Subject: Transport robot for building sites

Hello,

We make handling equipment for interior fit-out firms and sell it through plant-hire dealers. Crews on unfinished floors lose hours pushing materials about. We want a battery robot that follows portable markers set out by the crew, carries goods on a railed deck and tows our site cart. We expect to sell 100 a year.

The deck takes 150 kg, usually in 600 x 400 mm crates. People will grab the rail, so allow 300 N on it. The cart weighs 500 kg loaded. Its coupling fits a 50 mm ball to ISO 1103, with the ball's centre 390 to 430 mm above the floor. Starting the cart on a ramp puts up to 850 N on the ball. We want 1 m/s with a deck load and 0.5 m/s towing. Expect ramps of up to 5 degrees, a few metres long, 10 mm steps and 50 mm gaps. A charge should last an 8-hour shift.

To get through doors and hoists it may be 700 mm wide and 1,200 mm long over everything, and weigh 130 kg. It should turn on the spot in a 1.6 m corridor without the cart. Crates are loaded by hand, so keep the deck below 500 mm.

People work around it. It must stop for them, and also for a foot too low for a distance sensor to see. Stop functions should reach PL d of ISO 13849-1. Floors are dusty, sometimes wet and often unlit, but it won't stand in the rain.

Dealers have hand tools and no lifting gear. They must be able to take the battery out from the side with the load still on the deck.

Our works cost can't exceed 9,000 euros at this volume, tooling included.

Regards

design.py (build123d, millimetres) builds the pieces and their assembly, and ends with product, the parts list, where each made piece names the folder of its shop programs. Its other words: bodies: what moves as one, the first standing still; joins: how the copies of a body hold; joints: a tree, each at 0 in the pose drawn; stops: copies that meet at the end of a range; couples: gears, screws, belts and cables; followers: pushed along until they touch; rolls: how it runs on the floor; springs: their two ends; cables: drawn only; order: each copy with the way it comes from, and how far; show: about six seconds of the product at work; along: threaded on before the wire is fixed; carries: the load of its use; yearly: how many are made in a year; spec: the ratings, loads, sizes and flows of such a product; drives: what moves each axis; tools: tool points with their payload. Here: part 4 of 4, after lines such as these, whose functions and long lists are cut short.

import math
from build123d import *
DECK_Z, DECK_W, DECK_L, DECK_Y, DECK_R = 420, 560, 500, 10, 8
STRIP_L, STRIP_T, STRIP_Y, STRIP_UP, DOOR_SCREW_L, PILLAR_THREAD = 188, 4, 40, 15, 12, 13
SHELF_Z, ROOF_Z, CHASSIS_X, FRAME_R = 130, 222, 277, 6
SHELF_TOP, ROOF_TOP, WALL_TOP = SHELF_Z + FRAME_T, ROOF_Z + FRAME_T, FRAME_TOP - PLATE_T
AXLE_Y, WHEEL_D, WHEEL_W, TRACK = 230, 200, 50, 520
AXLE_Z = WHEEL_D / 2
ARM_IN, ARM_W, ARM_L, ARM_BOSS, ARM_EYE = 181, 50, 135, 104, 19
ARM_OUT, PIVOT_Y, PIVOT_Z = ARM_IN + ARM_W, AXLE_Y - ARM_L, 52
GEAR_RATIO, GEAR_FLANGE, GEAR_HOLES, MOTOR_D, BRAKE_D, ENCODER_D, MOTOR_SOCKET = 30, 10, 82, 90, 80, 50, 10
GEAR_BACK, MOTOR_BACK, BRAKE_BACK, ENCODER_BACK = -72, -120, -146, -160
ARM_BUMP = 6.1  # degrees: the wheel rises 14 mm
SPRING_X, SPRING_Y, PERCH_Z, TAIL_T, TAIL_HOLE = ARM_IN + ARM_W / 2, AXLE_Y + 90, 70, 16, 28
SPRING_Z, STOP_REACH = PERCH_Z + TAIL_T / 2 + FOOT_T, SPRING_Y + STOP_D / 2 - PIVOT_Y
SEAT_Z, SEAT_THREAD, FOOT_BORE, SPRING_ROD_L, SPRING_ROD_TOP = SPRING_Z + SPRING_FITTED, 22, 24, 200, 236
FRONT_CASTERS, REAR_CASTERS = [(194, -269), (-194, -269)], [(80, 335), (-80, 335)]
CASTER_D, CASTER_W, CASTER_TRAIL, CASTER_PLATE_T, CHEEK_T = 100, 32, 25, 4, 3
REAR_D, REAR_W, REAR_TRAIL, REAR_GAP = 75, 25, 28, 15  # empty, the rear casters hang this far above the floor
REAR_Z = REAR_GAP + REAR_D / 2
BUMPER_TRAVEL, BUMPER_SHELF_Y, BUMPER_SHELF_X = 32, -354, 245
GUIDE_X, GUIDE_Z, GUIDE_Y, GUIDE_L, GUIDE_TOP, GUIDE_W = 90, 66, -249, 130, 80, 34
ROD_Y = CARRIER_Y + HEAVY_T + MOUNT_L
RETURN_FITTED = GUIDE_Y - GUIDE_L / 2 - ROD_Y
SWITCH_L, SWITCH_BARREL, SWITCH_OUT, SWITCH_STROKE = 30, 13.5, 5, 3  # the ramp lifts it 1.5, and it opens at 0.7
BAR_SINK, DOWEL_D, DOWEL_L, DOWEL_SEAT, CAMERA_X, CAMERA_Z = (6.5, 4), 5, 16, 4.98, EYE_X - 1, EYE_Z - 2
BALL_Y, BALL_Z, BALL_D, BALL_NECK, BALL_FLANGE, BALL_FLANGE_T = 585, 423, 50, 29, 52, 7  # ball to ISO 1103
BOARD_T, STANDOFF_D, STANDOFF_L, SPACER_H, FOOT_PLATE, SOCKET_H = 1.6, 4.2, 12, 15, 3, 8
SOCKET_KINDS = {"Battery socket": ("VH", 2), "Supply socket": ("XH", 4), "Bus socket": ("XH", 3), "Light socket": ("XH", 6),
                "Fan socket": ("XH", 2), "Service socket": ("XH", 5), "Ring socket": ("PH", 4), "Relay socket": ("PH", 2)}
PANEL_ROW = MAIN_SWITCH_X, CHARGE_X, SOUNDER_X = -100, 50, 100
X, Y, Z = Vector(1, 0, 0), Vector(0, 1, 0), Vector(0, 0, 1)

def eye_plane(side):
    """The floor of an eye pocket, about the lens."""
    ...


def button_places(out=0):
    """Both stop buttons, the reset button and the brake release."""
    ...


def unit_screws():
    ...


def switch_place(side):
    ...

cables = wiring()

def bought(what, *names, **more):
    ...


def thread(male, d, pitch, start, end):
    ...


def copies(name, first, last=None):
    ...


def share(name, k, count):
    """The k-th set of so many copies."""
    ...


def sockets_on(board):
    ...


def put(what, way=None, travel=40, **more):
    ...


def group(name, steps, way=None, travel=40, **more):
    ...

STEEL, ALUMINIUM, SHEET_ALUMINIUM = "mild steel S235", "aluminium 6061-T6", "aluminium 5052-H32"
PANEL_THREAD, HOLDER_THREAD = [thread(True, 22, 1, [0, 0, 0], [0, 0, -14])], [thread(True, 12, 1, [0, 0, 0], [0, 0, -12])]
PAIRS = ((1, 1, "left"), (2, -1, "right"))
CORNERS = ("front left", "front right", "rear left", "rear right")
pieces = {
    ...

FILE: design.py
    **bought("panel fuse holder M12 with fuse 5 x 20, T 4 A 32 V", "Control fuse", finish="black plastic", grams=8, threads=HOLDER_THREAD),
    **bought("panel fuse holder M12 with fuse 5 x 20, T 2 A 32 V", "Release fuse", finish="black plastic", grams=8, threads=HOLDER_THREAD),
    **bought("panel nut M22 x 1", "Panel nut", finish="chrome", grams=8, threads=[thread(False, 22, 1, [0, 0, 0], [0, 0, 5])]),
    **bought("keyed, latching in-line plug and socket, 4 poles, 3 A", "Lead plug", finish="black plastic", grams=2),
    **{kind: {"bought": f"keyed board socket JST {series}, {poles} poles", "finish": "white plastic", "grams": 1} for kind, (series, poles) in SOCKET_KINDS.items()},
    **bought("knurled thumb screw DIN 464 M4 x 10", "Thumb screw", finish="zinc steel", material=STEEL, grams=8, threads=[thread(True, 4, 0.7, [0, 0, 0], [0, 0, -10])]),
    **bought("slotted collar screw M5 x 12, stainless", "Door screw", finish="#57534e metal", material="stainless steel 303", grams=11,
             threads=[thread(True, 5, 0.8, [0, 0, 0], [0, 0, -DOOR_SCREW_L])]),

    # Screws in the drive units, rear casters, bumper mounts, guides, pillars, rail and hitch, and the rod nuts, go in with medium thread locker.
    **bought("ISO4762 M3x8", "Camera screw"),
    **bought("ISO4762 M4x8", "Tray screw"),
    **bought("ISO4762 M4x12", "Bar screw"),
    **bought("ISO4762 M4x25", "Plate screw"),
    **bought("ISO4762 M5x16", "Pillar screw"),
    **bought("ISO4762 M6x16", "Guide screw"),
    **bought("ISO4762 M8x12", "Caster screw"),
    **bought("ISO4762 M8x16", "Rail screw"),
    **bought("ISO4762 M8x20", "Caster bolt", "Wheel screw"),
    **bought("ISO4762 M8x25", "Gearhead screw"),
    **bought("ISO4762 M10x20", "Hitch screw"),
    **bought("ISO7380 M3x6", "Board screw"),
    **bought("ISO7380 M3x8", "Scanner screw", "Ring screw"),
    **bought("ISO7380 M4x8", "Unit screw", "Computer screw", "Radio screw", "Shelf screw", "Panel screw", "Bracket screw", "Duct screw"),
    **bought("ISO7380 M5x12", "Tyre screw"),
    **bought("ISO7380 M5x20", "Cap screw"),
    **bought("ISO10642 M3x12", "Bumper screw", finish="#0e0e10 paint"),
    **bought("ISO10642 M3x10", "Cover screw"),
    **bought("ISO10642 M6x16", "Deck screw"),
    **bought("ISO10642 M8x16", "Rod screw"),
    **bought("TAPPING 3.5x32", "Fan screw"),
    **bought(f"ROD M12x{SPRING_ROD_L}", "Spring rod"),
    **bought("ISO4035 M8", "Switch nut"),
    **bought("ISO4035 M12", "Rod nut"),
    **bought("ISO4035 M12x1", "Holder nut"),
    **bought("ISO7040 M5", "Strap nut"),
    **bought("ISO7040 M8", "Caster nut"),
    **bought("ISO7040 M12", "Stop nut"),
    **bought("ISO7040 M20", "Ball nut"),
    **bought("ISO7089 M8", "Rail washer"),
    **bought("ISO7089 M10", "Hitch washer"),
    **bought("ISO7089 M12", "Rod washer"),
    **bought("large washer ISO 7093, 13 x 37 x 3", "Stop washer", finish="zinc steel", material=STEEL, grams=22),
    **bought("ISO7089 M20", "Ball washer"),
    **bought(f"ISO2338 {DOWEL_D}x{DOWEL_L}", "Bar dowel", "Guide dowel"),
    **bought("DIN6799 9", "Rod clip"),
    **bought("DIN6799 12", "Pivot clip"),
    **bought("STUD M5x12", "Strap stud"),
    **bought(f"STANDOFF M3x{STANDOFF_L}", "Standoff"),
}

bodies = {
    "frame": ["Chassis-1"],
    "bumper": ["Bumper-1", "Bumper carrier-1", "Bumper tape-1", *copies("Bumper screw", 1, 4), *[f"{name}-{k}" for name in ("Guide rod", "Bumper mount", "Rod screw", "Rod washer", "Rod clip") for k in (1, 2)]],
}
joints = [{"name": "bumper", "type": "slide", "on": "frame", "moves": "bumper", "at": [GUIDE_X, GUIDE_Y, GUIDE_Z], "axis": Y, "range": [0, BUMPER_TRAVEL]}]
stops = [{"joint": "bumper", "at": 0, "between": ["Rod washer-1", "Guide block-1"]}, {"joint": "bumper", "at": BUMPER_TRAVEL, "between": ["Guide rod-1", "Guide block-1"]}]
couples, followers, springs, drives = [], [], [], []

# Frame, hitch, tray and rail are MIG welded, hooks and splash guards spot welded; covers and eye pods are bonded with polyurethane, the windows with adhesive foam.
joins = [
    *[["Chassis-1", part, "weld"] for part in [*copies("Side frame", 1, 2), *copies("Corner stop", 1, 2), "Front web-1", "Rear web-1", "Cross member-1"]],
    *[[part, lug, "weld"] for part in ("Cross member-1", "Chassis-1") for lug in copies("Pivot lug", 1, 4)], ["Rear web-1", "Rear shelf-1", "weld"],
    *[[part, rib, "weld"] for part in ("Rear web-1", "Rear shelf-1", "Chassis-1") for rib in copies("Shelf rib", 1, 2)],
    *[[side, part, "weld"] for side in copies("Side frame", 1, 2) for part in ("Front web-1", "Rear web-1", "Top plate-1")],
    ["Rear web-1", "Top plate-1", "weld"], ["Hitch plate-1", "Hitch arm-1", "weld"], ["Rail half-1", "Rail half-2", "weld"],
    *[[rail, part, "weld"] for rail in copies("Tray rail", 1, 2) for part in ("Chassis-1", *copies("Side frame", 1, 2))],
    *[["Battery tray-1", part, "weld"] for part in ("Tray front-1", "Tray back-1", *copies("Tray runner", 1, 2))],
    ["Battery pad-1", "Battery strap-1", "glue"], ["Bumper tape-1", "Bumper carrier-1", "glue"],
    *[[gusset, part, "weld"] for gusset in copies("Hitch gusset", 1, 2) for part in ("Hitch plate-1", "Hitch arm-1")],
    *[[f"Rail post-{k}", part, "weld"] for k in range(1, 5) for part in (f"Rail foot-{k}", f"Rail half-{1 + k % 2}")],
    *[[f"Grommet-{k}", "Chassis-1" if k < 5 else "Electronics plate-1", "snap"] for k in range(1, 7)],
    ["Harness clamp-1", "Side frame-2", "glue"],
    *[[standoff, "Electronics plate-1", "press"] for standoff in copies("Standoff", 1, 8)],
    *[[socket, board, "solder"] for board in ("Control board-1", "Power board-1") for socket in sockets_on(board)],
]

for k, s, side in PAIRS:
    one = lambda *names: [f"{name}-{k}" for name in names]
    arm, wheel, rotor, plunger = (f"{side} {name}" for name in ("arm", "wheel", "rotor", "plunger"))
    door, swing_arm, axle_at = f"{side.title()} door-1", f"{side.title()} swing arm-1", [s * SPRING_X, AXLE_Y, AXLE_Z]
    bodies[arm] = [swing_arm, *one("Outer spacer", "Bearing cap", "Lip seal", "Gearhead case", "Motor stator", "Motor brake", "Motor encoder", "Spring foot"),
                   *share("Pivot bush", k, 2), *share("Bearing outer ring", k, 2), *share("Cap screw", k, 4), *share("Gearhead screw", k, 4)]
    bodies[wheel] = [*one("Axle", "Inner spacer", "Axle circlip", "Drive key", "Wheel key", "Gearhead output", "Wheel hub", "Tyre band", "Tyre", "Wheel washer", "Wheel screw"),
                     *one("Tyre ring"), *share("Tyre screw", k, 6), *share("Bearing inner ring", k, 2)]
    bodies[rotor], bodies[plunger] = one("Motor rotor"), one("Switch plunger")
    joints += [
        {"name": arm, "type": "hinge", "on": "frame", "moves": arm, "at": [s * SPRING_X, PIVOT_Y, PIVOT_Z], "axis": X, "range": [0, ARM_BUMP]},
        {"name": wheel, "type": "hinge", "on": arm, "moves": wheel, "at": axle_at, "axis": X},
        {"name": rotor, "type": "hinge", "on": arm, "moves": rotor, "at": [s * (ARM_IN + GEAR_BACK), AXLE_Y, AXLE_Z], "axis": X},
        {"name": plunger, "type": "slide", "on": "frame", "moves": plunger, "at": switch_place(s).position, "axis": -s * X, "range": [0, SWITCH_STROKE]},
    ]
    stops += [{"joint": arm, "at": ARM_BUMP, "between": [f"Spring foot-{k}", f"Stop ring-{2 * k - 1}"]},
              {"joint": arm, "at": 0, "between": [swing_arm, f"Stop ring-{2 * k}"]}]
    couples.append({"follows": rotor, "drive": wheel, "ratio": GEAR_RATIO, "between": one("Motor rotor", "Gearhead output"), "unit": True})
    followers.append({"joint": plunger, "between": one("Switch plunger", "Guide rod"), "toward": -1})
    springs += [{"copy": f"Wheel spring-{k}", "from": [arm, [s * SPRING_X, SPRING_Y, SPRING_Z]], "to": ["frame", [s * SPRING_X, SPRING_Y, SEAT_Z]]},
                {"copy": f"Return spring-{k}", "from": ["bumper", [s * GUIDE_X, ROD_Y, GUIDE_Z]], "to": ["frame", [s * GUIDE_X, ROD_Y + RETURN_FITTED, GUIDE_Z]]}]
    # 1.27 N m x 30 x 0.9, twice that for seconds; 3000 rpm is 1.05 m/s
    drives.append({"joint": wheel, "by": one("Motor stator", "Motor rotor"), "rated": 34, "peak": 68, "speed": 600, "brake": True})
    joins += [
        *[[part, swing_arm, "press"] for part in [*share("Pivot bush", k, 2), f"Spring foot-{k}"]],
        *[[part, f"Axle-{k}", "press"] for part in share("Bearing inner ring", k, 2)],
        *[[part, f"Guide block-{k}", "press"] for part in [*share("Guide bush", k, 2), *share("Guide dowel", k, 2)]],
        *[[hook, door, "weld"] for hook in [*share("Door hook", k, 2), f"Splash guard-{k}"]], *[[clip, door, "glue"] for clip in share("Lead clip", k, 3)],
        [*one("Lip seal", "Bearing cap"), "press"], [*one("Tyre band", "Wheel hub"), "press"], [*one("Lens hood", "Camera"), "glue"],
        [f"Bar dowel-{k}", "Camera bar-1", "press"], [f"Strap stud-{k}", "Battery tray-1", "press"], *[[stop, f"Spring rod-{k}", "press"] for stop in share("Stop ring", k, 2)],
        [f"Window gasket-{k}", "Mask-1", "glue"], [*one("Window gasket", "Eye window"), "glue"],
        [f"Eye window-{k}", f"{side.title()} eye pod-1", "glue"], [f"Chin light-{k}", "Mask-1", "glue"],
        [f"Cover bracket-{k}", "Mask-1", "glue"], [f"Cover bracket-{k + 2}", "Rear cover-1", "glue"], [f"Status light-{k}", door, "glue"], [f"Sill light-{k}", door, "glue"],
    ]

for end, name, casters, trail, z in (("front", "Caster", FRONT_CASTERS, CASTER_TRAIL, CASTER_D / 2), ("rear", "Rear caster", REAR_CASTERS, REAR_TRAIL, REAR_Z)):
    for (k, _, side), (x, y) in zip(PAIRS, casters):
        fork, wheel = f"{end} {side} swivel", f"{end} {side} caster"
        bodies[fork], bodies[wheel] = [f"{name} fork-{k}"], [f"{name} wheel-{k}"]
        joints += [{"name": fork, "type": "hinge", "on": "frame", "moves": fork, "at": [x, y, SHELF_Z - 17], "axis": Z},
                   {"name": wheel, "type": "hinge", "on": fork, "moves": wheel, "at": [x, y + trail, z], "axis": X}]


def drive_unit_steps(k, s, side):
    out = s * X
    one = lambda *names: [f"{name}-{k}" for name in names]
    bearing = lambda n: [f"Bearing inner ring-{n}", f"Bearing outer ring-{n}"]
    return [
        *group(f"spring rod {k}", [put(one("Spring rod")), put(f"Rod nut-{3 * k - 2}", Z), put(f"Rod nut-{3 * k - 1}", -Z, 175),
                                   put(one("Spring seat"), -Z, 175), put(f"Stop ring-{2 * k - 1}", -Z, 120)], -Z, 120),
        put(f"Rod nut-{3 * k}", Z), put(one("Wheel spring"), -Z, 170),
        *group(f"drive unit {k}", [
            put(f"{side.title()} swing arm-1"), put(f"Pivot bush-{2 * k - 1}", -out), put(f"Pivot bush-{2 * k}", out), put(one("Spring foot"), Z, 60),
            put(bearing(2 * k - 1), out, 60), put(one("Inner spacer", "Outer spacer"), out), put(bearing(2 * k), out),
            put(one("Axle"), out, 90), put(one("Axle circlip"), -out),
            *group(f"bearing cap {k}", [put(one("Bearing cap")), put(one("Lip seal"), -out)], out, 60), put(share("Cap screw", k, 4), out),
            put(one("Drive key", "Wheel key"), Y, 80),
            put(one("Gearhead case", "Gearhead output", "Motor stator", "Motor rotor", "Motor brake", "Motor encoder"), -out, 50), put(share("Gearhead screw", k, 4), -out, 60),
            *group(f"wheel {k}", [put(one("Wheel hub")), put(one("Tyre band", "Tyre"), out, 60), put(one("Tyre ring"), out), put(share("Tyre screw", k, 6), out)], out, 60),
            put(one("Wheel washer"), out), put(one("Wheel screw"), out),
        ], -Z, 200),
        put(one("Pivot pin"), out, 100), put(one("Pivot clip"), -Z),
        put(f"Stop ring-{2 * k}", -Z), put(one("Stop washer"), -Z), put(one("Stop nut"), -Z),
    ]


def door_steps(k, s, side):
    out = s * X
    fan = [*group("louvre", [put("Louvre-1"), put("Filter mat-1", -X)], X), put("Fan-1", -X), put("Fan guard-1", -X), put(copies("Fan screw", 1, 4), -X)] if s > 0 else []
    steps = [put(f"{side.title()} door-1"), put([*share("Door hook", k, 2), f"Splash guard-{k}"], -out), put(share("Lead clip", k, 3), -out),
             put(f"Status light-{k}", out), put(f"Sill light-{k}", -out), *fan]
    swing = {"at": [s * CHASSIS_X, 0, SHELF_TOP], "axis": s * Y, "angle": 5.6}
    return [*group(f"{side} door", steps, turn=swing, path=[Z * 13, out * 80]), put(share("Door screw", k, 2), out)]


def eye_steps(k, s, side):
    back = -eye_plane(s).z_dir
    pod = [put(f"{side.title()} eye pod-1"), put(f"Ring light-{k}", -back), put(share("Ring screw", k, 2), back)]
    return [put(f"Window gasket-{k}", back), put(f"Eye window-{k}", back), *group(f"{side} eye", pod, back), put(f"Cover bracket-{k}", -s * X)]


def button_steps():
    buttons = zip(("Stop button-1", "Stop button-2", "Reset button-1", "Release switch-1"), (place.z_axis.direction for place in button_places()))
    return [step for k, (button, out) in enumerate(buttons, len(PANEL_ROW) + 1) for step in (put(button, out, 50), put(f"Panel nut-{k}", -out))]


order = [
    put("Chassis-1"), put("Cross member-1", -Z, 100), put(copies("Pivot lug", 1, 4), -Z, 130), put(copies("Side frame", 1, 2), Z, 100),
    put(["Front web-1", "Rear web-1"], Z, 280), put(copies("Shelf rib", 1, 2), -Z, 150), put("Rear shelf-1", -Z), put(copies("Corner stop", 1, 2), -Z),
    put(copies("Tray rail", 1, 2), Z, 200), put("Top plate-1", Z),
    put(copies("Grommet", 1, 4), Z, 20),
    *[step for pair in PAIRS for step in drive_unit_steps(*pair)],
    *[put([f"{name} {part}-{k}" for part in ("plate", "fork", "wheel")], -Z) for name in ("Caster", "Rear caster") for k in (1, 2)],
    put(copies("Caster bolt", 1, 8), path=[Z * -40, Y * -160]), put(copies("Caster screw", 1, 8), path=[Z * -32, Y * 160]),
    put(copies("Caster nut", 1, 8), path=[Z * 160, Y * -150]),
    *[step for k, s, _ in PAIRS for step in (put(share("Door pillar", k, 2), s * X), put(share("Pillar screw", k, 2), -s * X))],
    put("Harness clamp-1", X), put("Harness duct-1", path=[X * -60, Z * 150]), put(copies("Duct screw", 1, 2), path=[X * -60, Z * 150]),

    *group("hitch", [put("Hitch plate-1"), put("Hitch arm-1", Y), put(copies("Hitch gusset", 1, 2), Y - Z)], Y, 100),
    *[put(copies(name, 1, 4), path=[Y * -130, Z * 180]) for name in ("Hitch washer", "Hitch screw")],
    *group("rear panel", [put("Rear panel-1"), put("Main switch-1", -Y), put("Panel nut-1", Y),
                          put(["Charge socket-1", "Socket cap-1"], Y, 50), put(["Sounder-1", "Control fuse-1", "Release fuse-1"], Y, 50),
                          put([*copies("Panel nut", 2, 3), *copies("Holder nut", 1, 2)], -Y)], Y, 80),
    put(copies("Panel screw", 1, 2), Z),
    put(copies("Plate spacer", 1, 4), Z),
    *group("electronics", [
        put("Electronics plate-1"), put(copies("Standoff", 1, 8), -Z), put(copies("Grommet", 5, 6), Z),
        put([*copies("Motor driver", 1, 2), *copies("Contactor", 1, 2), "Minus bus-1", "Main fuse-1", "Safety relay-1"], Z), put(copies("Unit screw", 1, len(unit_screws())), Z, 60),
        *group("control board", [put("Control board-1"), put(sockets_on("Control board-1"), Z)], Z),
        *group("power board", [put("Power board-1"), put(sockets_on("Power board-1"), Z)], Z),
        put(copies("Board screw", 1, 8), Z),
    ], path=[Z * 20, Y * -75, Z * 180]),
    put(copies("Plate screw", 1, 4), Z),

    *[step for k in (1, 2) for step in group(f"guide {k}", [put(f"Guide block-{k}"), put(f"Guide bush-{2 * k - 1}", -Y), put(f"Guide bush-{2 * k}", Y),
                                                            put(share("Guide dowel", k, 2), Z)], -Z, 90)],
    put(copies("Guide screw", 1, 4), Z),
    *group("scanner", [put("Scanner bracket-1"), put("Scanner-1", Z), put(copies("Scanner screw", 1, 2), -Z)], -Z, 90),
    put(copies("Chin bracket", 1, 2), -Z), put(copies("Shelf screw", 1, 6), -Z),

    put("Vision computer-1", path=[Z * 110, Y * 100, Z * 180]), put(copies("Computer screw", 1, 4), Z),
    put("Radio-1", -Y), put(copies("Radio screw", 1, 2), -Y),
    *group("cameras", [put("Camera bar-1"), put(copies("Bar dowel", 1, 2), Y), put(copies("Camera", 1, 2), -Y), put(copies("Camera screw", 1, 4), Y),
                       put(copies("Lens hood", 1, 2), -Y)], -Y), put(copies("Bar screw", 1, 2), -Y),
    *group("bumper carrier", [put("Bumper carrier-1"), put(copies("Bumper mount", 1, 2), Y), put(copies("Rod screw", 1, 2), -Y), put("Bumper tape-1", -Y),
                              put(copies("Guide rod", 1, 2), Y), put(copies("Return spring", 1, 2), Y, 240)], -Y, 240),
    put(copies("Rod washer", 1, 2), Y, 20), put(copies("Rod clip", 1, 2), -Z),
    *[step for k, s, _ in PAIRS for step in group(f"switch {k}", [put([f"Bumper switch-{k}", f"Switch plunger-{k}"]), put(f"Switch nut-{k}", s * X, 20)], -s * X, 20)],
    put("Bumper-1", path=[Y * -160]), put(copies("Bumper screw", 1, 4), -Y),

    *group("battery", [put("Battery tray-1"), put("Tray front-1", -X), put("Tray runner-1", Y), put("Tray runner-2", -Y), put("Tray back-1", X),
                       put(copies("Strap stud", 1, 2), -Z), put("Battery-1", Z, 60),
                       *group("strap", [put("Battery strap-1"), put("Battery pad-1", -Z, 150)], Z, 150), put(copies("Strap nut", 1, 2), Z)], -X, 580),
    put(copies("Tray screw", 1, 2), -X), put("Tray catch-1", -X), put("Thumb screw-1", -X), put("Charge fuse-1", -X, 60),

    *[put([f"Lead plug-{4 * k - 3}", f"Lead plug-{4 * k - 2}"], s * X) for k, s, _ in PAIRS], put("Lead plug-9", X), put([f"Lead plug-{k}" for k in (3, 4, 7, 8)], -Y),
    put(copies("Lead plug", 10, 13), Y),
    *group("mask", [put("Mask-1"), *[step for pair in PAIRS for step in eye_steps(*pair)], put(copies("Chin light", 1, 2), -Z, 20)], -Y, 260),
    *group("rear cover", [put("Rear cover-1"), put("Cover bracket-3", -X), put("Cover bracket-4", X), *button_steps()], Y, 410),
    put(copies("Bracket screw", 1, 4), X), put(copies("Bracket screw", 5, 8), -X),
    put("Top cover-1", Z, 60), put(copies("Cover screw", 1, 6), Z), put("Deck-1", Z), put(copies("Deck screw", 1, 10), Z),
    *group("rail", [put("Rail half-1"), put("Rail half-2", -Y), put(copies("Rail post", 1, 2), -X), put(copies("Rail post", 3, 4), X), put(copies("Rail foot", 1, 4), -Z)], Z),
    put(copies("Rail washer", 1, 8), Z), put(copies("Rail screw", 1, 8), Z),
    put("Ball sleeve-1", Z), put("Tow ball-1", Z, 80), put("Ball washer-1", -Z), put("Ball nut-1", -Z),
    *[step for pair in PAIRS for step in door_steps(*pair)],
]

swivels = lambda *angles: {f"{corner} swivel": angle for corner, angle in zip(CORNERS, angles)}

product = {
    "name": "Construction site transport robot",
    "yearly": 100,
    "pieces": pieces,
    "bodies": bodies,
    "joins": joins,
    "joints": joints,
    "stops": stops,
    "couples": couples,
    "followers": followers,
    "springs": springs,
    "drives": drives,
    "cables": cables,
    "order": order,
    "rolls": {"along": -Y, "wheels": [[joint.format(side), f"{wheel}-{k}"] for k, _, side in PAIRS
                                      for joint, wheel in (("{} wheel", "Tyre"), ("front {} caster", "Caster wheel"))]},
    "tools": [{"on": "Deck-1", "at": [0, DECK_Y, DECK_Z], "payload_kg": 150}],
    "carries": [{"on": ["Deck-1"], "newtons": 1470}],
    "show": [
        {"light": True, "seconds": 0.4},
        {"move": {"roll": 700}, "seconds": 2},
        {"move": {"bumper": BUMPER_TRAVEL}, "seconds": 0.4},
        {"move": {"bumper": 0, **swivels(180, -180, 180, -180)}, "seconds": 0.8},
        {"move": {"roll": 0}, "seconds": 2},
        {"move": {"left arm": ARM_BUMP}, "seconds": 0.3},
        {"move": {"left arm": 0, "right arm": ARM_BUMP}, "seconds": 0.3},
        {"move": {"right arm": 0}, "seconds": 0.3},
    ],
    "spec": {
        "grams": 100000,
        "volts": 25.6,
        "run_hours": 8,
        "loads": [{"on": "Tow ball-1", "newtons": 850, "way": Y, "at": [0, BALL_Y, BALL_Z]}],  # 500 kg started on a slope of 5 degrees, with the deck laden
    },
}
